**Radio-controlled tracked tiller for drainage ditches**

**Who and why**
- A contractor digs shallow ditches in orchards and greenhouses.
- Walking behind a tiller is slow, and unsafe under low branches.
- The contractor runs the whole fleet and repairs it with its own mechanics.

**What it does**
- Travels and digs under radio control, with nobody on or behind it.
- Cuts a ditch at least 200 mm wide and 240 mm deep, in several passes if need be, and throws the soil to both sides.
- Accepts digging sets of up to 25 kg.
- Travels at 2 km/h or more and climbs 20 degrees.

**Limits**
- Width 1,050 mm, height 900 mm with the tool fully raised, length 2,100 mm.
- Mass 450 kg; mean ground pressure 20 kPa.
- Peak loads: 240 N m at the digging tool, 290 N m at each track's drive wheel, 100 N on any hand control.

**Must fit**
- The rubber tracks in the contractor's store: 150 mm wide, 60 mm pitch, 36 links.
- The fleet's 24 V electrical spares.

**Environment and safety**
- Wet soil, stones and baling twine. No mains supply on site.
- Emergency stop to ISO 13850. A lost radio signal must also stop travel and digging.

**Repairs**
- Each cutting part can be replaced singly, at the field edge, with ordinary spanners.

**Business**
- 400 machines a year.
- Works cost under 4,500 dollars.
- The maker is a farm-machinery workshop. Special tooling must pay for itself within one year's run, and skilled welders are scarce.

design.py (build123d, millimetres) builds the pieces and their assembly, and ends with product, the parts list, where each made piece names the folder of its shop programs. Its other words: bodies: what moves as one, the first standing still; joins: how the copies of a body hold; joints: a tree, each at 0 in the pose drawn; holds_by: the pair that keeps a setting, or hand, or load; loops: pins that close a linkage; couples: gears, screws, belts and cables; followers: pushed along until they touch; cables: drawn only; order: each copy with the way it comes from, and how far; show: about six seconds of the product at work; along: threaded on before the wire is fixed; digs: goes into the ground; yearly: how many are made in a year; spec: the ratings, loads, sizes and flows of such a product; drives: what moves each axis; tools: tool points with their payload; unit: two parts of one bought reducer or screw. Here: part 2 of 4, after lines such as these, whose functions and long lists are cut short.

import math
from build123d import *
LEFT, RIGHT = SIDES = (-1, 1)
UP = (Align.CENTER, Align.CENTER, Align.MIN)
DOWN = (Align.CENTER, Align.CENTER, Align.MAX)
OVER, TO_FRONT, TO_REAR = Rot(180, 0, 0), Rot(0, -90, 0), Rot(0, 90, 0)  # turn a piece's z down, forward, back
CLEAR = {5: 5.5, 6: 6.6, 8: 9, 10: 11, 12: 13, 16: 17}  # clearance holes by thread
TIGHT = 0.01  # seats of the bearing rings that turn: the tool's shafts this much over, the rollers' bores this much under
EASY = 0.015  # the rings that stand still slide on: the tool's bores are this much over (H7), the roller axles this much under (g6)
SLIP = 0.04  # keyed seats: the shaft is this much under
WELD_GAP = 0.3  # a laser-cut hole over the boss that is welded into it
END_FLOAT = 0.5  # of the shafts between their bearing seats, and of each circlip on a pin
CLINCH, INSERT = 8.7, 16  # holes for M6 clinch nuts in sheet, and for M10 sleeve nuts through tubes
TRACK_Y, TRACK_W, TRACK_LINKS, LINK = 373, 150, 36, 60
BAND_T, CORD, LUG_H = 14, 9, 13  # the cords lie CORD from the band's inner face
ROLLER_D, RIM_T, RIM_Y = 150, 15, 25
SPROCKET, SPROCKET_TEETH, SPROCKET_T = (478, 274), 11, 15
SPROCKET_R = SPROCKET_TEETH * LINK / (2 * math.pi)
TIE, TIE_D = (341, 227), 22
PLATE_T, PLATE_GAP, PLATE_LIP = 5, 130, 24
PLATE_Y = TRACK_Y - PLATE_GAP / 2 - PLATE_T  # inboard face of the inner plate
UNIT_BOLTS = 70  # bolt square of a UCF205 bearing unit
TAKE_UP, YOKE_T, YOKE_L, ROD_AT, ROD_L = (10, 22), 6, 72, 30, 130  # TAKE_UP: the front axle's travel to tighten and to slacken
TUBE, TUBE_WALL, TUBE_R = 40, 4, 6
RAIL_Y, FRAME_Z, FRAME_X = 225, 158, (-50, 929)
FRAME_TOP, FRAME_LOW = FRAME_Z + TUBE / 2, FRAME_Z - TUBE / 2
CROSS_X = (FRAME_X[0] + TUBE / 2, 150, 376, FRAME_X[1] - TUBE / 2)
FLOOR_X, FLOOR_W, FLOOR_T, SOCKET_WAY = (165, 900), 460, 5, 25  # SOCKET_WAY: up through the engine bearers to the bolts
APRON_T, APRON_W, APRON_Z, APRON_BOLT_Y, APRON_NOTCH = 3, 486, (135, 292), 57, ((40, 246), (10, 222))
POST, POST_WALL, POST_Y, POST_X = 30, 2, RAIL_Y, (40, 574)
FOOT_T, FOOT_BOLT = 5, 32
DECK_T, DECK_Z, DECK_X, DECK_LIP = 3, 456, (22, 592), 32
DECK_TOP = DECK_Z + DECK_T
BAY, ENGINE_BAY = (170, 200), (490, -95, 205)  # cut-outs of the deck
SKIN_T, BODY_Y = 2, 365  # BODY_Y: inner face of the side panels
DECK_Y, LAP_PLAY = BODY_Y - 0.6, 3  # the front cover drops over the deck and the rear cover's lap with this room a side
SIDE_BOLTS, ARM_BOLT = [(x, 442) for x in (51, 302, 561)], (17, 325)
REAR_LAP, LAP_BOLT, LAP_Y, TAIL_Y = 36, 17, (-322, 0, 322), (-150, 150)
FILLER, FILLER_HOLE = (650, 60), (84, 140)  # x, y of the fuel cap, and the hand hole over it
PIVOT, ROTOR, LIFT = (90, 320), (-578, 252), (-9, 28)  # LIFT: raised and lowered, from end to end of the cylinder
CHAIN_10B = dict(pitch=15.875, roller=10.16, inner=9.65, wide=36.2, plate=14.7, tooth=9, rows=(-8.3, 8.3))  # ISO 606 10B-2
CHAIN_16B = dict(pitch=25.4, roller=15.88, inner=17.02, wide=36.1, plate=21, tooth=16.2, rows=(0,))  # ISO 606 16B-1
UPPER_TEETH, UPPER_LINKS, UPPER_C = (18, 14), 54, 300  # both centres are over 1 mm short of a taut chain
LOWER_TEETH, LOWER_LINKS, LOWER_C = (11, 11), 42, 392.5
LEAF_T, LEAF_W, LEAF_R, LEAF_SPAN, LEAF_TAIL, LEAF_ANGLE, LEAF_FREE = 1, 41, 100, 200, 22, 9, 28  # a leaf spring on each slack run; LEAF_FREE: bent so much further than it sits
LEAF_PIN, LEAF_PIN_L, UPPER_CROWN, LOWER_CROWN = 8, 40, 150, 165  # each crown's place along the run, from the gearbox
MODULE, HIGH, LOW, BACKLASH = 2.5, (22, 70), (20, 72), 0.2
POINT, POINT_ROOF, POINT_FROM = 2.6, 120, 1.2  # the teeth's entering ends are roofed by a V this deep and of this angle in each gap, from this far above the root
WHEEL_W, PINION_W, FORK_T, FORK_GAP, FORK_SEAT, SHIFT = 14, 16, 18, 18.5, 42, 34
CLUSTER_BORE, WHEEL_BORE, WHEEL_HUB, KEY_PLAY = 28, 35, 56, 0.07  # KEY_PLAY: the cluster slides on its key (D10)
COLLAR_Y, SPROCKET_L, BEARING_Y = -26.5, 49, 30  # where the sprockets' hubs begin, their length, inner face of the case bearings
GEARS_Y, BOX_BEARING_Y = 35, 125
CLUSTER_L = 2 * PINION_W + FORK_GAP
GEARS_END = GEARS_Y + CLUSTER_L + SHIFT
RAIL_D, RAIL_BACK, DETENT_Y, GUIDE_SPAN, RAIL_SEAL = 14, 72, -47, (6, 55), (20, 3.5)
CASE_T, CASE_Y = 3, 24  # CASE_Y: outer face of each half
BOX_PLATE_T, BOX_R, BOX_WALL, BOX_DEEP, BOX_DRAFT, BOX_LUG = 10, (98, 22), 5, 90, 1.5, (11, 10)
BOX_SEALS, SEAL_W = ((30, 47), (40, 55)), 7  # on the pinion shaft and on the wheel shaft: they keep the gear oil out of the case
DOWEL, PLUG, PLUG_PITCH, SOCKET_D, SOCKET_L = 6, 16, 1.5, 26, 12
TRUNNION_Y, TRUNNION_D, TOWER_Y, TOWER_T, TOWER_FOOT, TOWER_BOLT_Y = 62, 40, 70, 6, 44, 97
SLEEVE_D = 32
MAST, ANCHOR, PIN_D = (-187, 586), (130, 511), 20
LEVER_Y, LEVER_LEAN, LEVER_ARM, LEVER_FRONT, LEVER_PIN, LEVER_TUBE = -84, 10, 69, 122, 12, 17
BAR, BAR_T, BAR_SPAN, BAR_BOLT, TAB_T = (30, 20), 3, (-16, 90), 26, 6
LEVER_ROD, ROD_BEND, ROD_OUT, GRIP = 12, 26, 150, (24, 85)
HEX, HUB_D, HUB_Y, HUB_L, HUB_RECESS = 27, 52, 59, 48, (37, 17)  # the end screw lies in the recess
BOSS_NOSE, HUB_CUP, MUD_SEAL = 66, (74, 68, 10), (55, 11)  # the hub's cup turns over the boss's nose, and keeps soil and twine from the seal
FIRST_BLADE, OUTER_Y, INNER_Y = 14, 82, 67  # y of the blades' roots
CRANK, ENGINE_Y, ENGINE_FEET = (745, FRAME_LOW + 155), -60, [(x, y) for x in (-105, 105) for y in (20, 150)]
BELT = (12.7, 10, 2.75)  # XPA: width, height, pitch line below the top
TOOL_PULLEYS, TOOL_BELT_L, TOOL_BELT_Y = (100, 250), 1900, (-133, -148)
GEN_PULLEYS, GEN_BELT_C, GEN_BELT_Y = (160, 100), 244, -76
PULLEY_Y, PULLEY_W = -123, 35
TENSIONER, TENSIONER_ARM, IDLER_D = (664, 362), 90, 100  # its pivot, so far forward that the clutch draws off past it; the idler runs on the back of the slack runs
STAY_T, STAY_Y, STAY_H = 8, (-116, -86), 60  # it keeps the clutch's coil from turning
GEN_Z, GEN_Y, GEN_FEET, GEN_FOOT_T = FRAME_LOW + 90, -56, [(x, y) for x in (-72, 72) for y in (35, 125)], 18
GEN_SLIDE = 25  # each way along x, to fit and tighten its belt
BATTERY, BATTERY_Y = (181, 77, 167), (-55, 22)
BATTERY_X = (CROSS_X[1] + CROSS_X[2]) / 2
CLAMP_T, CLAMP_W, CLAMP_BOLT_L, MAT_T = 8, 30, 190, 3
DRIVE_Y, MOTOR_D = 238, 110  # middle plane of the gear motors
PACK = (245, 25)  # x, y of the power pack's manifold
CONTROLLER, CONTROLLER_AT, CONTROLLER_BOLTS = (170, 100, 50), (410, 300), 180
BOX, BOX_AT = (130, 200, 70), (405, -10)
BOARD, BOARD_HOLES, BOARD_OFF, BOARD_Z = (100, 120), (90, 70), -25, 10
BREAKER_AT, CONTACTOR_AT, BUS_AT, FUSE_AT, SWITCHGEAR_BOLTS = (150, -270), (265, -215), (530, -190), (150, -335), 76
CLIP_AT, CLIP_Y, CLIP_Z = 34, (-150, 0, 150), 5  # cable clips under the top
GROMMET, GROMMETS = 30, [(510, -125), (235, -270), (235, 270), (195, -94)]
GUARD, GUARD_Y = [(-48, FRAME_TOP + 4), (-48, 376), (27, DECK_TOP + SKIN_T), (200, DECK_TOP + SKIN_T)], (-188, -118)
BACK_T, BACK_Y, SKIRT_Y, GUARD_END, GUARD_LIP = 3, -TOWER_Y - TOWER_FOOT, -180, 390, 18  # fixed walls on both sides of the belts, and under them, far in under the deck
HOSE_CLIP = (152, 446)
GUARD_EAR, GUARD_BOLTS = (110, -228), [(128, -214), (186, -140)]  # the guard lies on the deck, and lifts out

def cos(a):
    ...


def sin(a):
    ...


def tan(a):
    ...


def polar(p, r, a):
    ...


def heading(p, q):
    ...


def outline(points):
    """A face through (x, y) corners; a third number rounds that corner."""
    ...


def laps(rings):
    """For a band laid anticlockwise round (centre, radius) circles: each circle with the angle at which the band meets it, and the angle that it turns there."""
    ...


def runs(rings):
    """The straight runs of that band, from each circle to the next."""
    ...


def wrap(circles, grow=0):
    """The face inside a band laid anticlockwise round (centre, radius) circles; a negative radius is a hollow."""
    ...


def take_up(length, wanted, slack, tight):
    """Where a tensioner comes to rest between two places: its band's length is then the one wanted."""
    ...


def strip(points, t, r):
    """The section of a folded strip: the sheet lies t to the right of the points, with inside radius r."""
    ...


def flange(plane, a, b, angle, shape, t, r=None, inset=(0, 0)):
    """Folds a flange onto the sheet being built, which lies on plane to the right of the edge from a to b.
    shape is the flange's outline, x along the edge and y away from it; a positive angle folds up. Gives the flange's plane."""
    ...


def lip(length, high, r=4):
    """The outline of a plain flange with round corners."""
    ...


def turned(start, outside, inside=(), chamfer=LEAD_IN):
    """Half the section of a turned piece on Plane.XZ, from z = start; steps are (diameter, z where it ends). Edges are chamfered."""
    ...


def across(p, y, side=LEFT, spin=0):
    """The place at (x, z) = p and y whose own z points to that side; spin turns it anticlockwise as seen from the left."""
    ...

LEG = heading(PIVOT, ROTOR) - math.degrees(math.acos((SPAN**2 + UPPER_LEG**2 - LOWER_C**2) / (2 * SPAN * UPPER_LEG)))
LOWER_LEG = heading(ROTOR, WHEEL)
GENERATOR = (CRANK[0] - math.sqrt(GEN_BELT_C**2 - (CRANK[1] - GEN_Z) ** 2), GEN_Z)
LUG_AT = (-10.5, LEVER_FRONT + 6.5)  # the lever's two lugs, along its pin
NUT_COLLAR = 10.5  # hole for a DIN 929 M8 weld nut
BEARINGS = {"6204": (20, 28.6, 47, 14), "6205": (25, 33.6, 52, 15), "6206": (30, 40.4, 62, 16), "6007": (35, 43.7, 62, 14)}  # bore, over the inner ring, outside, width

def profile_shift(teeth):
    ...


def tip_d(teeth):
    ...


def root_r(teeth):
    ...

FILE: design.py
def gear_face(teeth, turn=0):
    """An involute spur gear of MODULE, with a tooth at the angle turn."""
    pitch_r = MODULE * teeth / 2
    base, root, tip = pitch_r * cos(20), root_r(teeth), tip_d(teeth) / 2
    thick = (math.pi * MODULE - BACKLASH) / 2 + 2 * profile_shift(teeth) * MODULE * tan(20)

    def half(r):  # half the tooth's angle at radius r
        lean = math.acos(min(base / r, 1))
        return math.degrees(thick / (2 * pitch_r) + tan(20) - math.radians(20) - math.tan(lean) + lean)

    low = max(base, root + 0.4 * MODULE)
    radii, foot = [low + (tip - low) * k / 4 for k in range(5)], half(low) + math.degrees(0.26 * MODULE / root)
    edges = []
    for k in range(teeth):
        mid = turn + k * 360 / teeth
        for s in SIDES:
            edges.append(Edge.make_spline([Vector(polar((0, 0), r, mid + s * half(r))) for r in radii]))
            edges.append(Edge.make_three_point_arc(polar((0, 0), low, mid + s * half(low)), polar((0, 0), 0.72 * root + 0.28 * low, mid + s * (0.62 * half(low) + 0.38 * foot)), polar((0, 0), root, mid + s * foot)))
        edges.append(Edge.make_line(polar((0, 0), tip, mid - half(tip)), polar((0, 0), tip, mid + half(tip))))
        edges.append(Edge.make_line(polar((0, 0), root, mid + foot), polar((0, 0), root, mid + 360 / teeth - foot)))
    return Face(Wire(edges))


def cut_teeth(teeth, start, width, turn=0):
    with BuildSketch(Plane.XY.offset(start)) as gaps:
        Circle(tip_d(teeth) / 2 + 1)
        add(gear_face(teeth, turn), mode=Mode.SUBTRACT)
    extrude(gaps.sketch, width, dir=(0, 0, 1), mode=Mode.SUBTRACT)


def point_from(teeth):
    return root_r(teeth) + POINT_FROM


def point_teeth(teeth, face, turn=0):
    """Points the teeth's ends on that plane, whose z looks out of the gear."""
    flank = [(0, -POINT), ((POINT + 0.2) * tan(POINT_ROOF / 2), 0.2), (0, 0.2)]
    with BuildPart() as vee:
        extrude(Plane.YZ * outline([*flank[:2], (-flank[1][0], flank[1][1])]), 3 * MODULE, dir=(1, 0, 0))
        revolve(Plane.YZ * outline(flank), Axis.Z, 180)
    add([face.location * place * vee.part for place in PolarLocations(point_from(teeth), teeth, turn + 180 / teeth).local_locations], mode=Mode.SUBTRACT)


KEYS = {25: (8, 7, 4, 3.3), 28: (8, 5, 3.1, 2), 30: (8, 7, 4, 3.3), 35: (10, 8, 5, 3.3), 40: (12, 8, 5, 3.3)}  # DIN 6885 by shaft: width, height, depth in shaft and in hub; the cluster's is the low key of DIN 6885-3


def cut_hub_keyway(bore, play=0):
    Box(bore / 2 + KEYS[bore][3], KEYS[bore][0] + play, 400, align=(Align.MIN, Align.CENTER, Align.CENTER), mode=Mode.SUBTRACT)


def key_place(d, z):
    return Location((d / 2 - KEYS[d][2], 0, z), (0, 90, 0))


def cut_keyseats(seats):
    """seats: (shaft diameter, z of the key's middle, key length)."""
    for d, z, length in seats:
        with BuildSketch(Plane(key_place(d, z))) as slot:
            SlotOverall(length + 0.2, KEYS[d][0])
        extrude(slot.sketch, KEYS[d][1], mode=Mode.SUBTRACT)


CIRCLIPS = {12: (1, 11.5, 1.1, 3.3, 1.8), 20: (1.2, 19, 1.3, 4, 2.6), 28: (1.5, 26.6, 1.6, 4.7, 3.2), 30: (1.5, 28.6, 1.6, 5, 3.5),
            35: (1.5, 33, 1.6, 5.6, 3.9), 40: (1.75, 37.5, 1.85, 6, 4.4)}  # DIN 471: thickness, groove, its width, lugs, back


def grooved(d, size, z):
    """Steps of a shaft of that size with a circlip groove that begins at z."""
    return [(size, z), (CIRCLIPS[d][1], z + CIRCLIPS[d][2])]


def cluster_blank():
    with BuildPart() as blank:
        revolve(turned(0, [(tip_d(HIGH[0]), PINION_W), (FORK_SEAT, PINION_W + FORK_GAP), (tip_d(LOW[0]), CLUSTER_L)], [(CLUSTER_BORE, CLUSTER_L)]), Axis.Z)
    return blank.part


def make_cluster_gear():
    with BuildPart() as gear:
        add(cluster_blank())
        cut_teeth(HIGH[0], 0, PINION_W)
        cut_teeth(LOW[0], CLUSTER_L - PINION_W, PINION_W)
        point_teeth(HIGH[0], Plane(OVER))
        point_teeth(LOW[0], Plane.XY.offset(CLUSTER_L))
        cut_hub_keyway(CLUSTER_BORE, KEY_PLAY)
    return gear.part


WHEEL_L = (GEARS_END - GEARS_Y) / 2  # the two wheels' hubs meet
WHEEL_HOLES = [(0, s * 55) for s in SIDES]  # for a puller, and to bolt the wheel down while its teeth are pointed


def wheel_blank(teeth):
    with BuildPart() as blank:
        revolve(turned(0, [(WHEEL_HUB, 1), (tip_d(teeth), 1 + WHEEL_W), (WHEEL_HUB, WHEEL_L)], [(WHEEL_BORE, WHEEL_L)]), Axis.Z)
    return blank.part


def gear_wheel(teeth):
    with BuildPart() as gear:
        add(wheel_blank(teeth))
        cut_teeth(teeth, 1, WHEEL_W, 180 / teeth)
        point_teeth(teeth, Plane.XY.offset(1 + WHEEL_W), 180 / teeth)
        cut_hub_keyway(WHEEL_BORE)
        with Locations(WHEEL_HOLES):
            Cylinder(CLEAR[6] / 2, WHEEL_L, align=UP, mode=Mode.SUBTRACT)
    return gear.part


def make_high_gear():
    return gear_wheel(HIGH[1])


def make_low_gear():
    return gear_wheel(LOW[1])


HUB_END = COLLAR_Y + SPROCKET_L
SPROCKET_KEY, BIG_SPROCKET_KEY = ((d, COLLAR_Y + SPROCKET_L / 2, 45) for d in (30, 40))
PINION_SHAFT_KEYS = [SPROCKET_KEY, (CLUSTER_BORE, GEARS_Y + WHEEL_L, 80)]
GEAR_SHAFT_KEYS = [BIG_SPROCKET_KEY, (WHEEL_BORE, GEARS_Y + WHEEL_L, 80)]
INPUT_SHAFT_KEYS = [SPROCKET_KEY, (25, PULLEY_Y - PULLEY_W / 2, 28)]
ROTOR_SHAFT_KEYS = [BIG_SPROCKET_KEY]
SPROCKET_SHAFT_KEYS = [(25, DRIVE_Y, 80), (30, TRACK_Y, 50)]
END_THREAD = 28  # depth of the tapped holes in shaft ends


def end_hole(d, way):
    """Drills the tapped hole for an end screw at the place given; way is the direction into the shaft."""
    Cylinder(d / 2, END_THREAD, align=UP if way > 0 else DOWN, mode=Mode.SUBTRACT)


def sprocket_seat(d, collar):
    return [(collar, COLLAR_Y), *grooved(d, d - SLIP, HUB_END)]


def box_shaft(collar, sprocket, gears):
    """From a 6206 in its cup, through the sprocket, the seal and the gears, to a 6204 in the housing."""
    abutment = [(gears - SLIP, BOX_BEARING_Y - 1.5), (28, BOX_BEARING_Y)] if gears > 28 else [(gears - SLIP, BOX_BEARING_Y)]
    with BuildPart() as shaft:
        revolve(turned(-BEARING_Y - 16, [(30 + TIGHT, -BEARING_Y), *sprocket_seat(sprocket, collar), (sprocket - SLIP, GEARS_Y),
                                         *grooved(gears, gears - SLIP, GEARS_END), *abutment, (20 + TIGHT, BOX_BEARING_Y + 14)]), Axis.Z)
    return shaft.part


def pinion_shaft_blank():
    return box_shaft(38, 30, CLUSTER_BORE)


def gear_shaft_blank():
    return box_shaft(44, 40, WHEEL_BORE)


def make_pinion_shaft():
    with BuildPart() as shaft:
        add(pinion_shaft_blank())
        cut_keyseats(PINION_SHAFT_KEYS)
    return shaft.part


def make_gear_shaft():
    with BuildPart() as shaft:
        add(gear_shaft_blank())
        cut_keyseats(GEAR_SHAFT_KEYS)
    return shaft.part


INPUT_END, ROTOR_END, SLEEVE_Y = PULLEY_Y - PULLEY_W + 1, HUB_Y + HUB_L - HUB_RECESS[1] - 1, -BEARING_Y - 15


def input_shaft_blank():
    with BuildPart() as shaft:
        revolve(turned(INPUT_END, [(25 - SLIP, SLEEVE_Y + 0.5), (25 + TIGHT, -BEARING_Y), *sprocket_seat(30, 34), (30 - SLIP, BEARING_Y), (25 + TIGHT, BEARING_Y + 15)]), Axis.Z)
    return shaft.part


def make_input_sleeve():
    with BuildPart() as sleeve:  # the end screw clamps the pulley through it to the bearing; the seal runs on it
        revolve(turned(PULLEY_Y, [(SLEEVE_D, SLEEVE_Y)], [(25, SLEEVE_Y)]), Axis.Z)
    return sleeve.part


def make_input_shaft():
    with BuildPart() as shaft:
        add(input_shaft_blank())
        cut_keyseats(INPUT_SHAFT_KEYS)
        with Locations((0, 0, INPUT_END)):
            end_hole(10, 1)
    return shaft.part


def rotor_shaft_blank():
    with BuildPart() as shaft:
        revolve(turned(-ROTOR_END, [(31, -HUB_Y), (35 + TIGHT, -BEARING_Y), *sprocket_seat(40, 44), (40 - SLIP, BEARING_Y), (35 + TIGHT, HUB_Y), (31, ROTOR_END)]), Axis.Z)
    return shaft.part


def make_rotor_shaft():
    with BuildPart() as shaft:
        add(rotor_shaft_blank())
        cut_keyseats(ROTOR_SHAFT_KEYS)
        for s in SIDES:
            with BuildSketch(Plane.XY.offset(s * HUB_Y)):
                Circle(HEX)
                RegularPolygon(HEX / 2, 6, major_radius=False, mode=Mode.SUBTRACT)
            extrude(amount=s * HUB_L, mode=Mode.SUBTRACT)
            with Locations((0, 0, s * ROTOR_END)):
                end_hole(12, -s)
    return shaft.part


# ---------------------------------------------------------------- gear shift

FORK_Y = GEARS_Y + CLUSTER_L / 2
RAIL_PIN_Y = LEVER_Y - SHIFT / 2
RAIL_PINS = [(RAIL_PIN_Y, 0), (FORK_Y, 90 - LEVER_LEAN - LEG)]  # for the lever's arm and for the fork: z, and angle from x
DETENT_DEPTH, DETENT_W = 1.75, 6


def rail_blank():
    r = RAIL_D / 2
    with BuildPart() as rail:
        revolve(turned(RAIL_PIN_Y - 10, [(RAIL_D, FORK_Y + FORK_T / 2 + 1)]), Axis.Z)
        for z in (DETENT_Y - k * SHIFT / 2 for k in range(3)):  # high, neutral, low
            revolve(Plane.XZ * outline([(r, z - DETENT_W / 2), (r, z + DETENT_W / 2), (r - DETENT_DEPTH, z)]), Axis.Z, mode=Mode.SUBTRACT)
    return rail.part


def make_shift_rail():
    with BuildPart() as rail:
        add(rail_blank())
        with Locations([Rot(0, 0, turn) * Location((0, 0, z), (0, 90, 0)) for z, turn in RAIL_PINS]):
            Cylinder(5 / 2, RAIL_D + 2, mode=Mode.SUBTRACT)
    return rail.part


def make_shift_fork():
    with BuildPart() as fork:
        with BuildSketch():
            add(outline([(-15, -14, 12), (30, -14), (RAIL_BACK - 16, -32, 6), (RAIL_BACK + 4, -32, 3), (RAIL_BACK + 4, 32, 3), (RAIL_BACK - 16, 32, 6), (30, 14), (-15, 14, 12)]))
            with Locations((RAIL_BACK + 20, 0)):
                SlotCenterToCenter(40, FORK_SEAT + 2, mode=Mode.SUBTRACT)
            Circle((RAIL_D + 0.02) / 2, mode=Mode.SUBTRACT)
        extrude(amount=FORK_T)
        with Locations(Location((0, 0, FORK_T / 2), (90, 0, 0))):
            Cylinder(5 / 2, 40, mode=Mode.SUBTRACT)
    return fork.part


def make_lever_lug():
    reach = -LEVER_Y - CASE_Y - BOX_PLATE_T
    with BuildPart() as lug:
        with BuildSketch():
            add(outline([(-reach, -14), (14, -14, 13), (14, 14, 13), (-reach, 14)]))
            Circle((LEVER_PIN + 0.2) / 2, mode=Mode.SUBTRACT)
        extrude(amount=6)
    return lug.part


def make_lever_tube():
    with BuildPart() as tube:
        revolve(turned(LUG_AT[0] + 6.5, [(LEVER_TUBE, LUG_AT[1] - 0.5)], [(LEVER_PIN + 0.2, LUG_AT[1] - 0.5)]), Axis.Z)
    return tube.part


LEVER_SWING = 2 * math.degrees(math.atan(SHIFT / 2 / LEVER_ARM))


def make_lever_arm():
    with BuildPart() as arm:
        with BuildSketch():
            add(wrap([((0, 0), 17), ((LEVER_ARM + 3, 0), 10)]))
            Circle((LEVER_TUBE + WELD_GAP) / 2, mode=Mode.SUBTRACT)
            with Locations((LEVER_ARM + 1.5, 0)):
                SlotCenterToCenter(5, 5.8, mode=Mode.SUBTRACT)
        extrude(amount=5)
    return arm.part


def make_lever_tab():
    w = BAR[0] / 2 - 2 * BAR_T
    with BuildPart() as tab:  # the bar is bolted to it
        with BuildSketch():
            add(outline([(-w, 5), (w, 5), (w, BAR_BOLT + 10, 3), (-w, BAR_BOLT + 10, 3)]))
            Circle(LEVER_TUBE / 2, mode=Mode.SUBTRACT)
            with Locations((0, BAR_BOLT)):
                Circle(6 / 2, mode=Mode.SUBTRACT)
        extrude(amount=TAB_T)
    return tab.part


def make_lever_bar():
    """A channel along y, its back on z = 0."""
    w, deep = BAR[0] / 2, BAR[1]
    with BuildPart() as bar:
        extrude(Plane.XZ.offset(-BAR_SPAN[0]) * strip([(-w, -deep), (-w, 0), (w, 0), (w, -deep)], BAR_T, BAR_T), BAR_SPAN[1] - BAR_SPAN[0], dir=(0, 1, 0))
        Hole((LEVER_TUBE + 0.5) / 2, BAR_T)
        with Locations((0, BAR_BOLT)):
            Hole(CLEAR[6] / 2, BAR_T)
    return bar.part


ROD_LAP, ROD_R = 50, 30
ROD_START = (BAR_SPAN[1] - ROD_LAP, LEVER_FRONT - BAR_T - LEVER_ROD / 2)  # y, z on the lever
ROD_RUN = ROD_LAP - 8


def make_lever_rod():
    """Along y from the origin, then bent back toward -z."""
    with BuildPart() as rod:
        extrude(Plane.XZ * Face(Wire.make_circle(LEVER_ROD / 2)), ROD_RUN, dir=(0, 1, 0))
        revolve(rod.faces().sort_by(Axis.Y)[-1], Axis((0, ROD_RUN, -ROD_R), (-1, 0, 0)), ROD_BEND)
        extrude(rod.faces().filter_by(GeomType.PLANE).sort_by(Axis.Y)[-1], ROD_OUT)
    return rod.part


ROD_TIP = Pos(0, ROD_RUN, -ROD_R) * Rot(-ROD_BEND, 0, 0) * Pos(0, ROD_OUT, ROD_R) * Rot(-90, 0, 0)  # z points out of the rod's end


def make_grip():
    d, length = GRIP
    with BuildPart() as grip:  # push-on rubber grip for a 12 mm rod
        revolve(turned(6 - length, [(d, 6)], [(LEVER_ROD - 0.4, 0), (0, 6)], 2.5), Axis.Z)
        with Locations((0, 0, 6 - length / 2)), PolarLocations(d / 2, 10):
            Box(3, 2.5, length - 14, mode=Mode.SUBTRACT)
    return grip.part


def pin(d, grip):
    """A plain pin with a circlip groove outside each end of its grip."""
    z, groove = grip / 2 + END_FLOAT, CIRCLIPS[d][2]
    with BuildPart() as part:
        revolve(turned(-z - groove - 3, [*grooved(d, d, -z - groove), *grooved(d, d, z), (d, z + groove + 3)]), Axis.Z)
    return part.part


MAST_GRIP, ANCHOR_GRIP, LEVER_GRIP = 2 * (CASE_Y + BOX_PLATE_T), 2 * (TOWER_Y + TOWER_T), LUG_AT[1] + 6 - LUG_AT[0]


def make_mast_pin():
    return pin(PIN_D, MAST_GRIP)


def make_anchor_pin():
    return pin(PIN_D, ANCHOR_GRIP)


def make_lever_pin():
    return pin(LEVER_PIN, LEVER_GRIP)


def make_anchor_sleeve():
    with BuildPart() as sleeve:
        revolve(turned(13, [(28, TOWER_Y - 0.5)], [(PIN_D + 0.5, TOWER_Y - 0.5)]), Axis.Z)
    return sleeve.part


# ---------------------------------------------------------------- rollers and sprockets

ROLLER_HALF, SEAT_FROM, AXLE_HALF, TIE_HALF = 58, 36, 97, 90
ROLLER_SHOULDER, AXLE_COLLAR, SPACER_D = SEAT_FROM - 0.3, 30, 28  # the nuts clamp the inner rings to the collar; the hub's shoulders stand clear


def make_roller_hub():
    with BuildPart() as hub:  # seats for 6204 bearings and 28 x 47 x 7 seals
        revolve(turned(-ROLLER_HALF, [(62, -RIM_Y), (68, RIM_Y), (62, ROLLER_HALF)], [(47 - TIGHT, -ROLLER_SHOULDER), (41, ROLLER_SHOULDER), (47 - TIGHT, ROLLER_HALF)]), Axis.Z)
    return hub.part


def make_roller_rim():
    with BuildPart() as rim:
        with BuildSketch():
            Circle(ROLLER_D / 2)
            Circle((62 + WELD_GAP) / 2, mode=Mode.SUBTRACT)
        extrude(amount=RIM_T)
    return rim.part


def make_axle():
    z = PLATE_GAP / 2 - 0.5
    with BuildPart() as axle:
        revolve(turned(-AXLE_HALF, [(16, -z), (20 - EASY, -SEAT_FROM), (AXLE_COLLAR, SEAT_FROM), (20 - EASY, z), (16, AXLE_HALF)], chamfer=1), Axis.Z)
    return axle.part


def make_axle_spacer():
    with BuildPart() as spacer:  # the seal runs on it
        revolve(turned(SEAT_FROM + 14, [(SPACER_D, PLATE_GAP / 2)], [(20.2, PLATE_GAP / 2)], 0.3), Axis.Z)
    return spacer.part


def make_tie():
    with BuildPart() as tie:
        revolve(turned(-TIE_HALF, [(12, -PLATE_GAP / 2), (TIE_D, PLATE_GAP / 2), (12, TIE_HALF)], chamfer=1), Axis.Z)
    return tie.part


def make_tension_yoke():
    with BuildPart() as yoke:
        with BuildSketch():
            add(wrap([((0, 0), 18), ((YOKE_L - 10, 0), 10)]))
            Circle(16.5 / 2, mode=Mode.SUBTRACT)
        extrude(amount=YOKE_T)
    return yoke.part


def make_tension_rod():
    with BuildPart() as rod:  # M10 but for the end that is welded
        revolve(turned(0, [(10, ROD_L)], chamfer=1), Axis.Z)
    return rod.part


def make_tension_lug():
    high = YOKE_T + 5
    with BuildPart() as lug:  # open, so that the rod drops in
        with BuildSketch():
            add(outline([(-13, 0), (13, 0), (13, high + 10, 3), (-13, high + 10, 3)]))
            with Locations((0, high + 10)):
                SlotCenterToCenter(20, 10.4, rotation=90, mode=Mode.SUBTRACT)
        extrude(amount=6)
    return lug.part


def make_track_sprocket():
    root = SPROCKET_R - CORD
    with BuildPart() as wheel:
        with BuildSketch():
            Circle(root)
            with PolarLocations(0, SPROCKET_TEETH):
                add(outline([(root - 4, -15), (root + 16, -7, 4), (root + 16, 7, 4), (root - 4, 15)]))
            with PolarLocations(62, 5):
                Circle(15, mode=Mode.SUBTRACT)
            Circle((55 + WELD_GAP) / 2, mode=Mode.SUBTRACT)
        extrude(amount=SPROCKET_T / 2, both=True)
    return wheel.part


SPROCKET_HUB, SHAFT_END = (TRACK_Y - 28, TRACK_Y + 29), DRIVE_Y - 56


def sprocket_hub_blank():
    with BuildPart() as hub:
        revolve(turned(SPROCKET_HUB[0] - TRACK_Y, [(62, -SPROCKET_T / 2), (55, SPROCKET_HUB[1] - TRACK_Y)], [(30, SPROCKET_HUB[1] - TRACK_Y)]), Axis.Z)
    return hub.part


def make_sprocket_hub():
    with BuildPart() as hub:
        add(sprocket_hub_blank())
        cut_hub_keyway(30)
    return hub.part


def sprocket_shaft_blank():
    with BuildPart() as shaft:  # z is the distance from the machine's middle
        revolve(turned(SHAFT_END, [(25 - SLIP, PLATE_Y + 1), (36, SPROCKET_HUB[0]), (30 - SLIP, SPROCKET_HUB[1] - 0.5), (25 - TIGHT, TRACK_Y + PLATE_GAP / 2 + 2)], chamfer=1), Axis.Z)
    return shaft.part


def make_sprocket_shaft():
    with BuildPart() as shaft:
        add(sprocket_shaft_blank())
        cut_keyseats(SPROCKET_SHAFT_KEYS)
        with Locations((0, 0, SHAFT_END)):
            end_hole(10, 1)
    return shaft.part


# ---------------------------------------------------------------- frame

RAIL_L, CROSS_L, STUB_L = FRAME_X[1] - FRAME_X[0], 2 * RAIL_Y - TUBE, PLATE_Y - RAIL_Y - TUBE / 2
FOOT_BOLT_X = (POST_X[0] - FOOT_BOLT, POST_X[1] + FOOT_BOLT)
POST_L = DECK_Z - FRAME_TOP - FOOT_T


def tube_section(size=TUBE, wall=TUBE_WALL, r=TUBE_R):
    with BuildSketch() as section:
        RectangleRounded(size, size, r)
        RectangleRounded(size - 2 * wall, size - 2 * wall, r - wall, mode=Mode.SUBTRACT)
    return section.sketch


def make_rail():
    with BuildPart() as rail:
        extrude(Plane.YZ * tube_section(), RAIL_L)
        with Locations([(x - FRAME_X[0], 0, TUBE / 2) for x in FOOT_BOLT_X]):
            Hole(INSERT / 2, TUBE)
    return rail.part


def make_cross_tube():
    with BuildPart() as tube:
        extrude(Plane.XZ * tube_section(), CROSS_L / 2, both=True)
    return tube.part


def make_tower_cross_tube():
    with BuildPart() as tube:
        add(make_cross_tube())
        with Locations([(0, s * TOWER_BOLT_Y, TUBE / 2) for s in SIDES]):
            Hole(INSERT / 2, TUBE)
    return tube.part


def make_front_cross_tube():
    with BuildPart() as tube:
        add(make_tower_cross_tube())
        with Locations([Location((-TUBE / 2, s * APRON_BOLT_Y, 0), (0, -90, 0)) for s in SIDES]):
            Hole(INSERT / 2, TUBE)
    return tube.part


def make_rear_cross_tube():
    with BuildPart() as tube:
        add(make_cross_tube())
        with Locations([Location((TUBE / 2, y, 0), (0, 90, 0)) for y in TAIL_Y]):
            Hole(INSERT / 2, TUBE)
    return tube.part


def make_stub():
    with BuildPart() as stub:
        extrude(tube_section(), STUB_L)
    return stub.part


def make_post():
    with BuildPart() as post:
        extrude(tube_section(POST, POST_WALL, 4), POST_L)
    return post.part


def make_post_foot():
    with BuildPart() as foot:
        with BuildSketch():
            add(outline([(-FOOT_BOLT - 16, -20, 5), (20, -20, 3), (20, 20, 3), (-FOOT_BOLT - 16, 20, 5)]))
            with Locations((-FOOT_BOLT, 0)):
                Circle(12 / 2, mode=Mode.SUBTRACT)
            Circle(4, mode=Mode.SUBTRACT)  # drains the post
        extrude(amount=FOOT_T)
    return foot.part


def make_post_arm():
    x = POST_X[0] + POST / 2 + 3
    with BuildPart() as arm:  # from the front post to the side panel
        extrude(strip([(4, DECK_Y), (x, DECK_Y), (x, POST_Y - 8)], 3, 3), 15, both=True)
        with Locations(Location((ARM_BOLT[0], DECK_Y, 0), (-90, 0, 0))):
            Hole(CLINCH / 2, 3)
    return arm.part


ENGINE_BOLTS = [(CRANK[0] + x, ENGINE_Y + y) for x, y in ENGINE_FEET]
GEN_BOLTS = [(GENERATOR[0] + x, GEN_Y + y) for x, y in GEN_FEET]
BATTERIES_W, BATTERIES_AT = len(BATTERY_Y) * BATTERY[1], (BATTERY_X, sum(BATTERY_Y) / 2)
CLAMP_BOLTS = [(BATTERY_X, BATTERIES_AT[1] + s * (BATTERIES_W / 2 + 8)) for s in SIDES]


def make_floor():
    with BuildPart() as floor:
        with BuildSketch():
            with Locations((sum(FLOOR_X) / 2, 0)):
                RectangleRounded(FLOOR_X[1] - FLOOR_X[0], FLOOR_W, 10)
            with Locations(ENGINE_BOLTS):
                Circle(CLEAR[10] / 2, mode=Mode.SUBTRACT)
            with Locations(GEN_BOLTS):
                SlotCenterToCenter(2 * GEN_SLIDE, CLEAR[8], mode=Mode.SUBTRACT)
            with Locations((CRANK[0], ENGINE_Y + 85)):
                RectangleRounded(110, 110, 20, mode=Mode.SUBTRACT)  # under the oil drain
            with Locations(CLAMP_BOLTS):
                Circle(CLEAR[8] / 2, mode=Mode.SUBTRACT)
        extrude(amount=FLOOR_T)
    return floor.part


def make_engine_bearer():
    with BuildPart() as bearer:  # under the floor from rail to rail; the bolts' heads lie inside it
        extrude(Plane.XZ * tube_section(), FLOOR_W / 2, both=True)
        for turn, d in ((Pos(), CLEAR[10]), (OVER, SOCKET_WAY)):
            with Locations([Pos(0, y) * turn * Pos(0, 0, TUBE / 2) for _, y in ENGINE_BOLTS[:2]]):
                Hole(d / 2, TUBE_WALL)
    return bearer.part


TENSIONER_POST_L = TENSIONER[1] - FRAME_TOP + 35


def make_tensioner_post():
    with BuildPart() as post:
        extrude(tube_section(), TENSIONER_POST_L)
        with Locations(across((0, TENSIONER[1] - FRAME_TOP), TUBE / 2, RIGHT)):
            Hole(INSERT / 2, TUBE)
    return post.part


def make_clutch_stay():
    with BuildPart() as stay:
        extrude(Plane.YZ * lip(STAY_Y[1] - STAY_Y[0], STAY_H), STAY_T / 2, both=True)
    return stay.part


def make_battery_mat():
    with BuildPart() as mat:
        with BuildSketch():
            RectangleRounded(BATTERY[0] - 4, BATTERIES_W - 4, 6)
        extrude(amount=MAT_T)
    return mat.part


def make_battery_clamp():
    span = math.dist(*CLAMP_BOLTS)
    with BuildPart() as clamp:  # drawn down from under the floor
        with BuildSketch():
            RectangleRounded(CLAMP_W, span + 22, 6)
            with GridLocations(0, span, 1, 2):
                Circle(8 / 2, mode=Mode.SUBTRACT)
        extrude(amount=CLAMP_T)
    return clamp.part

def make_left_tower():
    x0, x1 = FRAME_X[0] + 4, CROSS_X[1] + 18
    with BuildPart() as tower:
        with BuildSketch():
            add(outline([(x0, FRAME_TOP), (x1, FRAME_TOP), (x1, 230, 10), (ANCHOR[0] + 26, ANCHOR[1] + 28, 26), (ANCHOR[0] - 26, ANCHOR[1] + 28, 26), (PIVOT[0] - 62, PIVOT[1] + 10, 40), (x0, 215, 10)]))
            with Locations(PIVOT):
                Circle((64 + WELD_GAP) / 2, mode=Mode.SUBTRACT)
            with Locations(ANCHOR):
                Circle((PIN_D + 0.2) / 2, mode=Mode.SUBTRACT)
        extrude(amount=TOWER_T)
        foot = flange(Plane.XY, (x1, FRAME_TOP), (x0, FRAME_TOP), 90, lip(x1 - x0, TOWER_FOOT, 8), TOWER_T, 8)
        with Locations(foot.offset(TOWER_T)), Locations([(x1 - x, TOWER_BOLT_Y - TOWER_Y) for x in CROSS_X[:2]]):
            Hole(CLEAR[10] / 2, TOWER_T)
    return tower.part


def make_right_tower():
    with BuildPart() as tower:
        add(mirror(make_left_tower(), Plane.XY, mode=Mode.PRIVATE))
    return tower.part


BUSH_Y = TRUNNION_Y + 2.3  # underside of the pivot bush's flange


def make_pivot_boss():
    with BuildPart() as boss:  # seat for a 40 x 44 x 30 flanged bush; the left one's end carries the guard's back
        revolve(turned(BUSH_Y, [(74, TOWER_Y), (64, BACK_T - BACK_Y)], [(44, BACK_T - BACK_Y)]), Axis.Z)
    return boss.part


def make_belt_guard():
    with BuildPart() as guard:
        extrude(Plane.XZ.offset(-GUARD_Y[0]) * strip(GUARD, SKIN_T, SKIN_T), GUARD_Y[1] - GUARD_Y[0], dir=(0, 1, 0))
        (x0, y), x1 = GUARD_EAR, GUARD[-1][0]
        extrude(Plane.XY.offset(DECK_TOP) * outline([(x0, y, 6), (x1, y, 6), (x1, GUARD_Y[0]), (x0, GUARD_Y[0])]), SKIN_T)
        with Locations([(*p, GUARD[-1][1]) for p in GUARD_BOLTS]):
            Hole(CLEAR[6] / 2, SKIN_T)
    return guard.part


def make_guard_side():
    with BuildPart() as side:
        with BuildSketch():
            end = BAY[0] - 6
            add(outline([GUARD[0], (end, GUARD[0][1], 10), (end, GUARD[-1][1]), *[(*p, 2 * SKIN_T) for p in GUARD[2:0:-1]]]))
            add(strip(GUARD, SKIN_T, SKIN_T), mode=Mode.SUBTRACT)
        extrude(amount=SKIN_T)
    return side.part


def make_guard_back():
    """The belts' inboard wall, with a tray under them; z runs outward."""
    x0, low, high = GUARD[0][0], FRAME_TOP, DECK_Z - 1
    with BuildPart() as back:
        with BuildSketch():
            add(outline([(x0, low), (GUARD_END - 12, low), (GUARD_END - 12, low + 12), (GUARD_END, low + 12), (GUARD_END, high), (BAY[0] - 6, high), (BAY[0] - 6, GUARD[-1][1]), *[(*p, 2 * SKIN_T) for p in GUARD[2:0:-1]]]))
            for p, d in ((PIVOT, 64 + WELD_GAP), (HOSE_CLIP, CLINCH)):
                with Locations(p):
                    Circle(d / 2, mode=Mode.SUBTRACT)
        extrude(amount=BACK_T)
        flange(Plane.XY, (GUARD_END - 12, low), (x0, low), 90, lip(GUARD_END - 12 - x0, BACK_Y - SKIRT_Y), BACK_T)
        flange(Plane.XY, (GUARD_END, high), (GUARD_END, low + 12), -90, lip(high - low - 12, GUARD_LIP - BACK_T), BACK_T)
    return back.part


def make_guard_skirt():
    """The belts' outboard wall under the deck."""
    with BuildPart() as skirt:
        extrude(strip([(GUARD_END, SKIRT_Y + GUARD_LIP), (GUARD_END, SKIRT_Y), (BAY[0] - 12, SKIRT_Y)], BACK_T, BACK_T), DECK_Z - FRAME_TOP - BACK_T - 2, dir=(0, 0, -1))
    return skirt.part


def pair(p, dx, dy):
    return [(p[0] + s * dx / 2, p[1] + s * dy / 2) for s in SIDES]


PACK_BOLTS = pair(PACK, 82, 0)
DECK_BOLTS = [*[p for s in SIDES for p in pair((CONTROLLER_AT[0], s * CONTROLLER_AT[1]), CONTROLLER_BOLTS, 0)], *pair(BOX_AT, BOX[0] + 20, 0),
              *[p for at in (BREAKER_AT, CONTACTOR_AT, BUS_AT, FUSE_AT) for p in pair(at, SWITCHGEAR_BOLTS, 0)]]


def make_deck():
    (x0, x1), y = DECK_X, DECK_Y - DECK_T
    (bay_x, bay_y), (engine_x, engine_y0, engine_y1) = BAY, ENGINE_BAY
    with BuildPart() as deck:
        with BuildSketch():
            add(outline([(x0, -y), (x1, -y), (x1, engine_y0, 5), (engine_x, engine_y0, 15), (engine_x, engine_y1, 15), (x1, engine_y1, 3), (x1, y), (x0, y),
                         (x0, bay_y, 3), (bay_x, bay_y, 20), (bay_x, -bay_y, 20), (x0, -bay_y, 3)]))
            for spots, d in ((GROMMETS, GROMMET), (PACK_BOLTS, CLEAR[8]), (DECK_BOLTS + GUARD_BOLTS, CLINCH)):
                with Locations(spots):
                    Circle(d / 2, mode=Mode.SUBTRACT)
        extrude(amount=DECK_T)
        for s, a, b in ((LEFT, x1, x0), (RIGHT, x0, x1)):
            side = flange(Plane.XY, (a, s * y), (b, s * y), -90, lip(x1 - x0, DECK_LIP - DECK_T), DECK_T)
            with Locations(side.offset(DECK_T)), Locations([(abs(x - a), DECK_Z - z) for x, z in SIDE_BOLTS]):
                Hole(CLINCH / 2, DECK_T)
    return deck.part


def make_control_board():
    with BuildPart() as board:
        with BuildSketch():
            RectangleRounded(*BOARD, 3)
            with GridLocations(*BOARD_HOLES, 2, 2):
                Circle(3.2 / 2, mode=Mode.SUBTRACT)
        extrude(amount=1.6)
    return board.part


# ---------------------------------------------------------------- bought: fasteners, bearings, seals

FLANGE_HEADS = {6: (10, 6.6, 14.2, 1.1, 6), 8: (13, 8.1, 18, 1.2, 8), 10: (15, 9.2, 22, 1.5, 10)}  # DIN 6921 and 6923: flats, head, flange, its edge, nut
NUTS = {8: (14, 6.5, 6.5), 10: (16, 8.4, 8.4), 12: (18, 10.8, 14.4), 16: (24, 14.8, 19.6)}  # flats, hexagon, height with a nylon insert


def hexagon(flats, high):
    with BuildPart() as part:
        with BuildSketch():
            RegularPolygon(flats / 2, 6, major_radius=False)
        extrude(amount=high)
        Cone(0.48 * flats + 1.732 * high, 0.48 * flats, high, align=UP, mode=Mode.INTERSECT)
    return part.part


def flanged_hexagon(d, high):
    flats, _, rim, edge, _ = FLANGE_HEADS[d]
    with BuildPart() as part:
        add(hexagon(flats, high))
        revolve(Plane.XZ * outline([(0, 0), (rim / 2, 0), (rim / 2, edge), (flats / 2 - 0.5, edge + 0.25 * (rim - flats)), (0, edge + 0.25 * (rim - flats))]), Axis.Z)
    return part.part


def flange_bolt(d, length):
    with BuildPart() as bolt:
        add(flanged_hexagon(d, FLANGE_HEADS[d][1]))
        Cylinder(d / 2, length, align=DOWN)
        chamfer(bolt.edges().group_by(Axis.Z)[0], 0.6)
    return bolt.part


def flange_nut(d):
    with BuildPart() as nut:
        add(flanged_hexagon(d, FLANGE_HEADS[d][4]))
        Cylinder(d / 2, 2 * d, align=UP, mode=Mode.SUBTRACT)
    return nut.part


def nut(d, flats, hexagon_h, high):
    with BuildPart() as part:
        add(hexagon(flats, hexagon_h))
        if high > hexagon_h:
            with Locations((0, 0, hexagon_h)):
                Cone(0.47 * flats, 0.4 * flats, high - hexagon_h, align=UP)
        Cylinder(d / 2, high, align=UP, mode=Mode.SUBTRACT)
    return part.part


def cap_screw(d, length, head, high, key):
    with BuildPart() as screw:
        revolve(turned(-length, [(d, 0), (head, high)], chamfer=0.1 * d), Axis.Z)
        with BuildSketch(Plane.XY.offset(high)):
            RegularPolygon(key / 2, 6, major_radius=False)
        extrude(amount=-0.55 * high, mode=Mode.SUBTRACT)
    return screw.part


def ring(bore, outside, wide, chamfer=0):
    with BuildPart() as part:
        revolve(turned(0, [(outside, wide)], [(bore, wide)], chamfer), Axis.Z)
    return part.part


def dowel(d, length):
    with BuildPart() as part:
        revolve(turned(0, [(d, length)], chamfer=0.1 * d), Axis.Z)
    return part.part


def spring_pin(length):
    with BuildPart() as part:  # ISO 8752, as it sits in its 5 mm hole
        Cylinder(5 / 2, length, align=DOWN)
        chamfer(part.edges().filter_by(GeomType.CIRCLE), 1, 0.5)
        Cylinder(3 / 2, length, align=DOWN, mode=Mode.SUBTRACT)
        with Locations((0, -5 / 2, 0)):
            Box(0.6, 5, length, align=DOWN, mode=Mode.SUBTRACT)
    return part.part


def make_clamp_bolt():
    with BuildPart() as bolt:
        add(hexagon(13, 5.3))
        revolve(turned(-CLAMP_BOLT_L, [(8, 0)], chamfer=0), Axis.Z)
    return bolt.part


def make_weld_nut():
    with BuildPart() as part:  # its collar centres it in the sheet
        add([nut(8, *NUTS[8]), Pos(0, 0, -0.9) * ring(8, NUT_COLLAR - 0.1, 1)])
    return part.part


def make_clinch_nut():
    with BuildPart() as part:
        revolve(turned(-0.9, [(CLINCH, 0), (11, 4)], [(6, 4)], 0), Axis.Z)
    return part.part


def inner_ring(size):
    bore, rim, _, wide = BEARINGS[size]
    with BuildPart() as part:  # with its raceway
        revolve(turned(0, [(rim, wide / 2 - 2.05), (rim - 2.1, wide / 2 + 2.05), (rim, wide)], [(bore, wide)]), Axis.Z)
    return part.part


def outer_ring(size):
    _, rim, outside, wide = BEARINGS[size]
    with BuildPart() as part:
        revolve(turned(0, [(outside, wide)], [(outside - 7, 0.5), (rim + 0.1, wide / 2 - 2), (rim - 2, wide / 2 + 2), (rim + 0.1, wide - 0.5), (outside - 7, wide)]), Axis.Z)
    return part.part


def shaft_seal(d, outside, wide=SEAL_W):
    """DIN 3760 AS: the air side on z = 0; d = 0 gives a blanking cover."""
    r, big = d / 2, outside / 2 + 0.1  # its rubber skin is pressed into the bore
    lips = [(r + 2.2, 2), (r + 2.2, 6.5), (r + 1.5, 6.5), (r, 5), (r + 1.2, 2), (r, 0.6), (r + 1.2, 0)] if d else [(0, 2), (0, 0)]
    with BuildPart() as seal:
        revolve(Plane.XZ * outline([(big - 0.6, 0), (big, 0.7), (big, wide), (big - 2, wide), (big - 2, 2), *lips]), Axis.Z)
    return seal.part


def make_mud_seal():
    outside, wide = MUD_SEAL
    with BuildPart() as seal:  # its lips run on a hardened sleeve of its own, which the shaft carries round
        revolve(turned(0, [(outside + 0.2, wide)], [(35, wide)]), Axis.Z)
        add(Pos(0, 0, wide - 1) * ring(outside - 5, outside - 4, 1), mode=Mode.SUBTRACT)
    return seal.part


def circlip(d):
    t, groove, _, lug, back = CIRCLIPS[d]
    r, gap = groove / 2, 0.92 * lug
    with BuildPart() as clip:
        with BuildSketch():
            with Locations((0, 0.2 * back)):
                Circle(r + 0.8 * back)
            Rectangle(3 * gap, r + lug, align=(Align.CENTER, Align.MAX))
            Circle(r + lug - 0.1, mode=Mode.INTERSECT)
            Circle(r, mode=Mode.SUBTRACT)
            Rectangle(gap, d, align=(Align.CENTER, Align.MAX), mode=Mode.SUBTRACT)
            with PolarLocations(r + lug / 2, 2, -90 - math.degrees(gap / (r + lug / 2)), 4 * math.degrees(gap / (r + lug / 2))):
                Circle(0.21 * lug, mode=Mode.SUBTRACT)  # for the pliers
        extrude(amount=t)
    return clip.part


def key(seat):
    d, _, length = seat
    with BuildPart() as part:
        with BuildSketch():
            SlotOverall(length, KEYS[d][0])
        extrude(amount=KEYS[d][1])
    return part.part


def make_pivot_bush():
    with BuildPart() as bush:
        revolve(turned(-2, [(52, 0), (44.04, 28)], [(TRUNNION_D, 28)], 0.5), Axis.Z)
    return bush.part


def make_filler_plug():
    with BuildPart() as plug:  # with its breather
        add(hexagon(17, 9))
        revolve(turned(-12, [(PLUG, 0), (21, 3)]), Axis.Z)
        Cylinder(2 / 2, 30, mode=Mode.SUBTRACT)
    return plug.part


def make_oil_plug():
    with BuildPart() as plug:  # DIN 908
        revolve(turned(-12, [(PLUG, 0), (21, 3)]), Axis.Z)
        with BuildSketch(Plane.XY.offset(3)):
            RegularPolygon(8 / 2, 6, major_radius=False)
        extrude(amount=-7.5, mode=Mode.SUBTRACT)
    return plug.part


PLUNGER_AT, BALL_D = RAIL_D / 2 + 0.2, 6  # the plunger's nose from the rail's axis
BALL_AT = RAIL_D / 2 - DETENT_DEPTH + BALL_D / 2 * math.hypot(DETENT_W / 2, DETENT_DEPTH) / (DETENT_W / 2)


def make_plunger_body():
    with BuildPart() as body:
        revolve(turned(0, [(10, 23)], [(BALL_D + 0.1, 14), (0, 23)], 0.3), Axis.Z)
        with BuildSketch(Plane.XY.offset(23)):
            RegularPolygon(5 / 2, 6, major_radius=False)
        extrude(amount=-4, mode=Mode.SUBTRACT)
    return body.part


def make_plunger_ball():
    with BuildPart() as ball:
        Sphere(BALL_D / 2)
    return ball.part


def make_unit_housing():
    with BuildPart() as housing:  # UCF205
        with BuildSketch():
            RectangleRounded(95, 95, 12.5)
            with GridLocations(UNIT_BOLTS, UNIT_BOLTS, 2, 2):
                Circle(6, mode=Mode.SUBTRACT)
        extrude(amount=14)
        with Locations((0, 0, 14)):
            Cone(33.5, 31, 13, align=UP)
        Cylinder(26, 27, align=UP, mode=Mode.SUBTRACT)
        with Locations((0, 0, 7.5)):
            add(ring(33.8, 52, 17))
    return housing.part


GRUBS = [Rot(0, 0, turn) * Location((25 / 2 + 4, 0, 30.8), (0, 90, 0)) for turn in (120, 240)]


def make_unit_ring():
    with BuildPart() as part:
        revolve(turned(1.7, [(33.7, 35.8)], [(25, 35.8)]), Axis.Z)
        with Locations(GRUBS):
            Cylinder(6 / 2, 12, mode=Mode.SUBTRACT)
    return part.part


def make_grub_screw():
    with BuildPart() as screw:
        revolve(turned(-4, [(6, 0)]), Axis.Z)
        with BuildSketch():
            RegularPolygon(3 / 2, 6, major_radius=False)
        extrude(amount=-2, mode=Mode.SUBTRACT)
    return screw.part


def make_grommet():
    with BuildPart() as grommet:
        revolve(turned(-4, [(GROMMET + 3, 0), (GROMMET, DECK_T), (GROMMET + 8, DECK_T + 4)], [(GROMMET - 6, DECK_T + 4)], 1), Axis.Z)  # its narrow lip is pushed through
    return grommet.part


def make_cable_clip():
    with BuildPart() as clip:  # the cable runs along y
        Box(19, 19, 2, align=UP)
        Box(9, 8, CLIP_Z + 4, align=UP)
        with Locations(Location((0, 0, CLIP_Z), (90, 0, 0))):
            Cylinder(4.2 / 2, 8, mode=Mode.SUBTRACT)
        with Locations((0, 0, CLIP_Z)):
            Box(2.5, 8, 4, align=UP, mode=Mode.SUBTRACT)
    return clip.part


HOSE_EYE = (17, 0, 8.8)


def make_hose_clip():
    with BuildPart() as clip:  # rubber-lined P-clip; its screw is at the origin, and the hose runs along y
        add([block((-7.5, HOSE_EYE[0]), (-7.5, 7.5), (0, 2)), drum(HOSE_EYE[::2], 2 * HOSE_EYE[2] - 0.2, (-7.5, 7.5))])
        add(drum(HOSE_EYE[::2], 11, (-8, 8)), mode=Mode.SUBTRACT)
        Cylinder(6.4 / 2, 4, mode=Mode.SUBTRACT)
    return clip.part


# ---------------------------------------------------------------- bought: chains, belts and their wheels

def chain_radius(chain, teeth):
    return chain["pitch"] / 2 / sin(180 / teeth)


def chain_wheels(chain, teeth, c, crown):
    """Pitch circles of sprocket 1 at the origin and of sprocket 2 at x = c, and the hollow that the tensioner, with its crown at that point, makes in the slack run."""
    return [((0, 0), chain_radius(chain, teeth[0])), ((c, 0), chain_radius(chain, teeth[1])), ((crown[0], crown[1] + LEAF_R), 0.5 - chain["plate"] / 2 - LEAF_R)]


def chain_stretches(chain, teeth, wheels):
    """Runs and wraps in turn, from where the chain leaves sprocket 1: (pitches, run) or (pitches, lap)."""
    arcs, pitch = laps(wheels), chain["pitch"]
    counts = [arcs[0][3] * teeth[0] / 360, arcs[1][3] * teeth[1] / 360, math.radians(arcs[2][3]) * arcs[2][1] / pitch]
    return [stretch for run, k in zip(runs(wheels), (1, 2, 0)) for stretch in ((math.dist(*run) / pitch, run), (counts[k], arcs[k]))]


def laid_chain(chain, teeth, links, c, x, gap):
    """Sprocket 1 has a gap at that angle. Gives the wheels, the pins, the angle of a gap of sprocket 2, and the tensioner's place."""
    crown = take_up(lambda y: sum(n for n, _ in chain_stretches(chain, teeth, chain_wheels(chain, teeth, c, (x, y)))), links, chain_radius(chain, teeth[1]), 0)
    wheels = chain_wheels(chain, teeth, c, (x, crown))
    (_, _, a, turn), (_, _, meets, _), (centre, _, start, hollow) = laps(wheels)
    s, pins, gaps = (gap - a - turn) * teeth[0] / 360 % 1, [], []
    for count, way in chain_stretches(chain, teeth, wheels):
        gaps.append(meets + s * 360 / teeth[1])
        while s < count:
            pins.append(polar(way[0], s * chain["pitch"], heading(*way)) if len(way) == 2 else polar(way[0], way[1], way[2] + way[3] * s / count))
            s += 1
        s -= count
    return wheels, pins[:links], gaps[1], Location((*centre, 0), start + hollow / 2 - 90) * Pos(0, -LEAF_R)


*UPPER_LAY, INPUT_GAP, UPPER_LEAF = laid_chain(CHAIN_10B, UPPER_TEETH, UPPER_LINKS, UPPER_C, UPPER_CROWN, 180)
*LOWER_LAY, ROTOR_GAP, LOWER_LEAF = laid_chain(CHAIN_16B, LOWER_TEETH, LOWER_LINKS, LOWER_C, LOWER_CROWN, LEG - LOWER_LEG)
INPUT_SPIN = INPUT_GAP + LEG + 180
ROTOR_SPIN = min((ROTOR_GAP + LOWER_LEG + 180 + k * 360 / LOWER_TEETH[1] for k in range(LOWER_TEETH[1])), key=lambda a: abs((a - FIRST_BLADE - 144 + 30) % 60 - 30))
BLADE_PHASE = FIRST_BLADE + (ROTOR_SPIN - FIRST_BLADE - 144 + 30) % 60 - 30  # the hubs' hexagons follow the sprocket's key


def roller_chain(chain, wheels, pins):
    with BuildPart() as part:
        with BuildSketch():
            add(wrap(wheels, chain["plate"] / 2 - 0.5))
            add(wrap(wheels, 0.5 - chain["plate"] / 2), mode=Mode.SUBTRACT)
        extrude(amount=chain["wide"] / 2, both=True)
        with Locations([(0, 0, z) for z in chain["rows"]]):
            Box(1000, 400, chain["inner"], mode=Mode.SUBTRACT)
        with Locations(pins):
            Cylinder(chain["roller"] / 2, chain["wide"] - 2)
    return part.part


def chain_sprocket(chain, teeth, bore, hub):
    """A row of teeth for each strand, hub on both sides; a gap and the keyway point along +x."""
    r, seat, t = chain_radius(chain, teeth), 0.505 * chain["roller"] + 0.05, chain["tooth"]
    with BuildSketch() as gap:
        with Locations((r, 0)):
            Circle(seat)
        mouth = polar((r, 0), seat, 125)
        add(outline([mouth, polar(mouth, 0.62 * chain["pitch"], 36), (r + chain["pitch"], 0), *[(x, -y) for x, y in (polar(mouth, 0.62 * chain["pitch"], 36), mouth)]]))
    with BuildPart() as wheel:
        revolve(turned(COLLAR_Y, [*[step for z in chain["rows"] for step in ((hub, z - t / 2), (2 * r + 0.4 * chain["pitch"], z + t / 2))], (hub, HUB_END)], [(bore, HUB_END)]), Axis.Z)
        with BuildSketch():
            with PolarLocations(0, teeth):
                add(gap.sketch)
        extrude(amount=chain["wide"] / 2, both=True, mode=Mode.SUBTRACT)
        cut_hub_keyway(bore)
    return wheel.part


def belt_section(deeper=0):
    wide, high, below = BELT
    low = wide / 2 - (high + deeper) * tan(19)
    return [(below, -wide / 2), (below, wide / 2), (below - high - deeper, low), (below - high - deeper, -low)]


def tool_wheels(swing):
    """Pitch circles of the tool belts, with the tensioner's arm at that angle."""
    return [(PIVOT, TOOL_PULLEYS[1] / 2), (CRANK, TOOL_PULLEYS[0] / 2), (polar(TENSIONER, TENSIONER_ARM, swing), -IDLER_D / 2 - BELT[2])]


TENSIONER_SWING = take_up(lambda a: wrap(tool_wheels(a)).outer_wire().length, TOOL_BELT_L, 170, 230)
TOOL_WHEELS, GEN_WHEELS = tool_wheels(TENSIONER_SWING), [(GENERATOR, GEN_PULLEYS[1] / 2), (CRANK, GEN_PULLEYS[0] / 2)]
IDLER = TOOL_WHEELS[2][0]


def v_belt(wheels):
    start, end = runs(wheels)[0]
    way = heading(start, end)
    with BuildPart() as part:
        sweep(Plane((*start, 0), x_dir=(sin(way), -cos(way), 0), z_dir=(cos(way), sin(way), 0)) * outline(belt_section()), wrap(wheels).outer_wire())
    return part.part


def cut_grooves(pitch_d, places):
    for z in places:
        revolve(Plane.XZ * outline([(pitch_d / 2 + r, z + w) for r, w in belt_section(3)]), Axis.Z, mode=Mode.SUBTRACT)


def make_input_pulley():
    d = TOOL_PULLEYS[1] + 2 * BELT[2]
    with BuildPart() as pulley:  # with a solid web
        revolve(turned(0, [(d, PULLEY_W)], [(25, PULLEY_W)]), Axis.Z)
        for z in (0, PULLEY_W / 2 + 4):
            with Locations((0, 0, z)):
                add(ring(56, d - 40, PULLEY_W / 2 - 4), mode=Mode.SUBTRACT)
        cut_grooves(TOOL_PULLEYS[1], [PULLEY_Y - y for y in TOOL_BELT_Y])
        cut_hub_keyway(25)
    return pulley.part


# On the tensioner's pivot z is the distance from its post, and the arm points along x
TENSIONER_Y, IDLER_W = TUBE / 2 - RAIL_Y, 40
IDLER_FROM = sum(TOOL_BELT_Y) / 2 - IDLER_W / 2 - TENSIONER_Y


def make_belt_tensioner():
    with BuildPart() as tensioner:
        Cylinder(30, IDLER_FROM - 4, align=UP)
        extrude(Plane.XY.offset(IDLER_FROM - 16) * wrap([((0, 0), 26), ((TENSIONER_ARM, 0), 15)]), 12)
        with Locations((TENSIONER_ARM, 0)):
            add([ring(8, 24, 4).moved(Pos(0, 0, IDLER_FROM - 4.2)), dowel(17, IDLER_W + 10).moved(Pos(0, 0, IDLER_FROM - 10)), ring(8, 24, 2.2).moved(Pos(0, 0, IDLER_FROM + IDLER_W - 2))])
        with Locations((0, 0, IDLER_FROM - 4)):
            CounterBoreHole(CLEAR[10] / 2, 26 / 2, IDLER_FROM - 4 - 30)
    return tensioner.part


def make_idler_pulley():
    with BuildPart() as idler:  # with its sealed bearings
        revolve(turned(IDLER_FROM, [(IDLER_D, IDLER_FROM + IDLER_W)], [(17.1, IDLER_FROM + IDLER_W - 2.2), (IDLER_D - 8, IDLER_FROM + IDLER_W)]), Axis.Z)
    return idler.part


# On the crankshaft z is the distance from the engine's face
CRANK_STEP, CLUTCH_FROM, CRANK_END = 4, 28, ENGINE_Y - PULLEY_Y + PULLEY_W
CLUTCH_D, COIL_END, CLUTCH_FACE = 150, CLUTCH_FROM + 20, CLUTCH_FROM + 28


def make_crank_pulley():
    with BuildPart() as pulley:
        revolve(turned(CRANK_STEP, [(44, CRANK_STEP + 2), (GEN_PULLEYS[0] + 2 * BELT[2], CLUTCH_FROM - 2), (44, CLUTCH_FROM)], [(25, CLUTCH_FROM)]), Axis.Z)
        cut_grooves(GEN_PULLEYS[0], [ENGINE_Y - GEN_BELT_Y])
        cut_hub_keyway(25)
    return pulley.part


def make_clutch_coil():
    fork = FRAME_LOW + STAY_H - CRANK[1]
    with BuildPart() as coil:  # on a bearing of its own, with its plug; its fork straddles the stay
        revolve(turned(CLUTCH_FROM + 2, [(CLUTCH_D, COIL_END)], [(40.1, COIL_END)]), Axis.Z)
        add([block((-16, 16), (fork - 16, -60), (COIL_END - 8, COIL_END - 4)), block((-10, 10), (60, 95), (CLUTCH_FROM + 3, COIL_END - 2), 2)])
        add(block((-STAY_T / 2 - 0.5, STAY_T / 2 + 0.5), (fork - 20, fork + 4), (CLUTCH_FROM, COIL_END)), mode=Mode.SUBTRACT)
    return coil.part


def make_clutch_hub():
    with BuildPart() as hub:  # with its friction disc
        revolve(turned(CLUTCH_FROM, [(44, CLUTCH_FROM + 1.8), (40, COIL_END + 0.3), (CLUTCH_D - 6, CLUTCH_FACE), (40, CRANK_END)], [(25, CRANK_END)]), Axis.Z)
        cut_hub_keyway(25)
    return hub.part


def make_clutch_drum():
    with BuildPart() as drum:
        revolve(turned(CLUTCH_FACE, [(CLUTCH_D - 6, ENGINE_Y - PULLEY_Y), (TOOL_PULLEYS[0] + 2 * BELT[2], CRANK_END - 0.5)], [(40, CRANK_END - 0.5)]), Axis.Z)
        cut_grooves(TOOL_PULLEYS[0], [ENGINE_Y - y for y in TOOL_BELT_Y])
    return drum.part


# ---------------------------------------------------------------- bought: engine, generator, gear motors
# The engine's parts stand about the crankshaft on the drive face, with the machine's axes.

def block(x, y, z, r=0):
    """A box from limits along each axis, with round edges."""
    with BuildPart() as part:
        with Locations((x[0], y[0], z[0])):
            Box(x[1] - x[0], y[1] - y[0], z[1] - z[0], align=Align.MIN)
        if r:
            fillet(part.edges(), r)
    return part.part


def drum(p, d, y):
    """A cylinder across the machine at (x, z) = p, between two values of y."""
    return Solid.make_cylinder(d / 2, y[1] - y[0], Plane((p[0], y[0], p[1]), z_dir=(0, 1, 0)))


def make_engine_block():
    foot = FRAME_LOW - CRANK[1]
    with BuildPart() as engine:
        extrude(Plane.XZ * outline([(-85, foot + 14), (85, foot + 14), (85, -90), (120, -50, 30), (120, 70, 30), (75, 110), (-75, 110), (-110, 30, 30), (-110, -60, 30), (-85, -90)]), 180, dir=(0, 1, 0))
        add(block((-122, 122), (3, 167), (foot, foot + 14)))
        with Locations([(x, y, foot + 14) for x, y in ENGINE_FEET]):
            Hole(CLEAR[10] / 2, 14)
        add(block((-55, 55), (40, 150), (110, 268)))  # cylinder and head
        with Locations([(0, 95, z) for z in range(122, 250, 14)]):
            Box(146, 150, 4)
        add(block((-48, 48), (45, 145), (254, 298), 12))  # rocker cover
        add(drum((0, 0), 170, (20, 160)), mode=Mode.SUBTRACT)
        add(drum((0, 0), 35.1, (0, 180)), mode=Mode.SUBTRACT)
    return engine.part


def make_fan_cover():
    with BuildPart() as cover:  # with the recoil starter
        add([drum((0, 0), 290, (180, 260)), drum((0, 0), 190, (260, 305)), block((-72, 72), (180, 240), (100, 250))])
        add(drum((0, 0), 270, (180, 250)), mode=Mode.SUBTRACT)
        with Locations(Plane.XZ.offset(-305)), PolarLocations(62, 16):
            Box(44, 7, 8, mode=Mode.SUBTRACT)
    return cover.part


def make_fuel_tank():
    x, y = FILLER[0] - CRANK[0], FILLER[1] - ENGINE_Y
    with BuildPart() as tank:  # 5.5 l
        add(block((-240, -75), (-10, 240), (185, 325), 22))
        add(block((-110, -55), (60, 130), (252, 266)))  # bracket
        with Locations((x, y, 320)):
            Cylinder(30, 38, align=UP)
    return tank.part
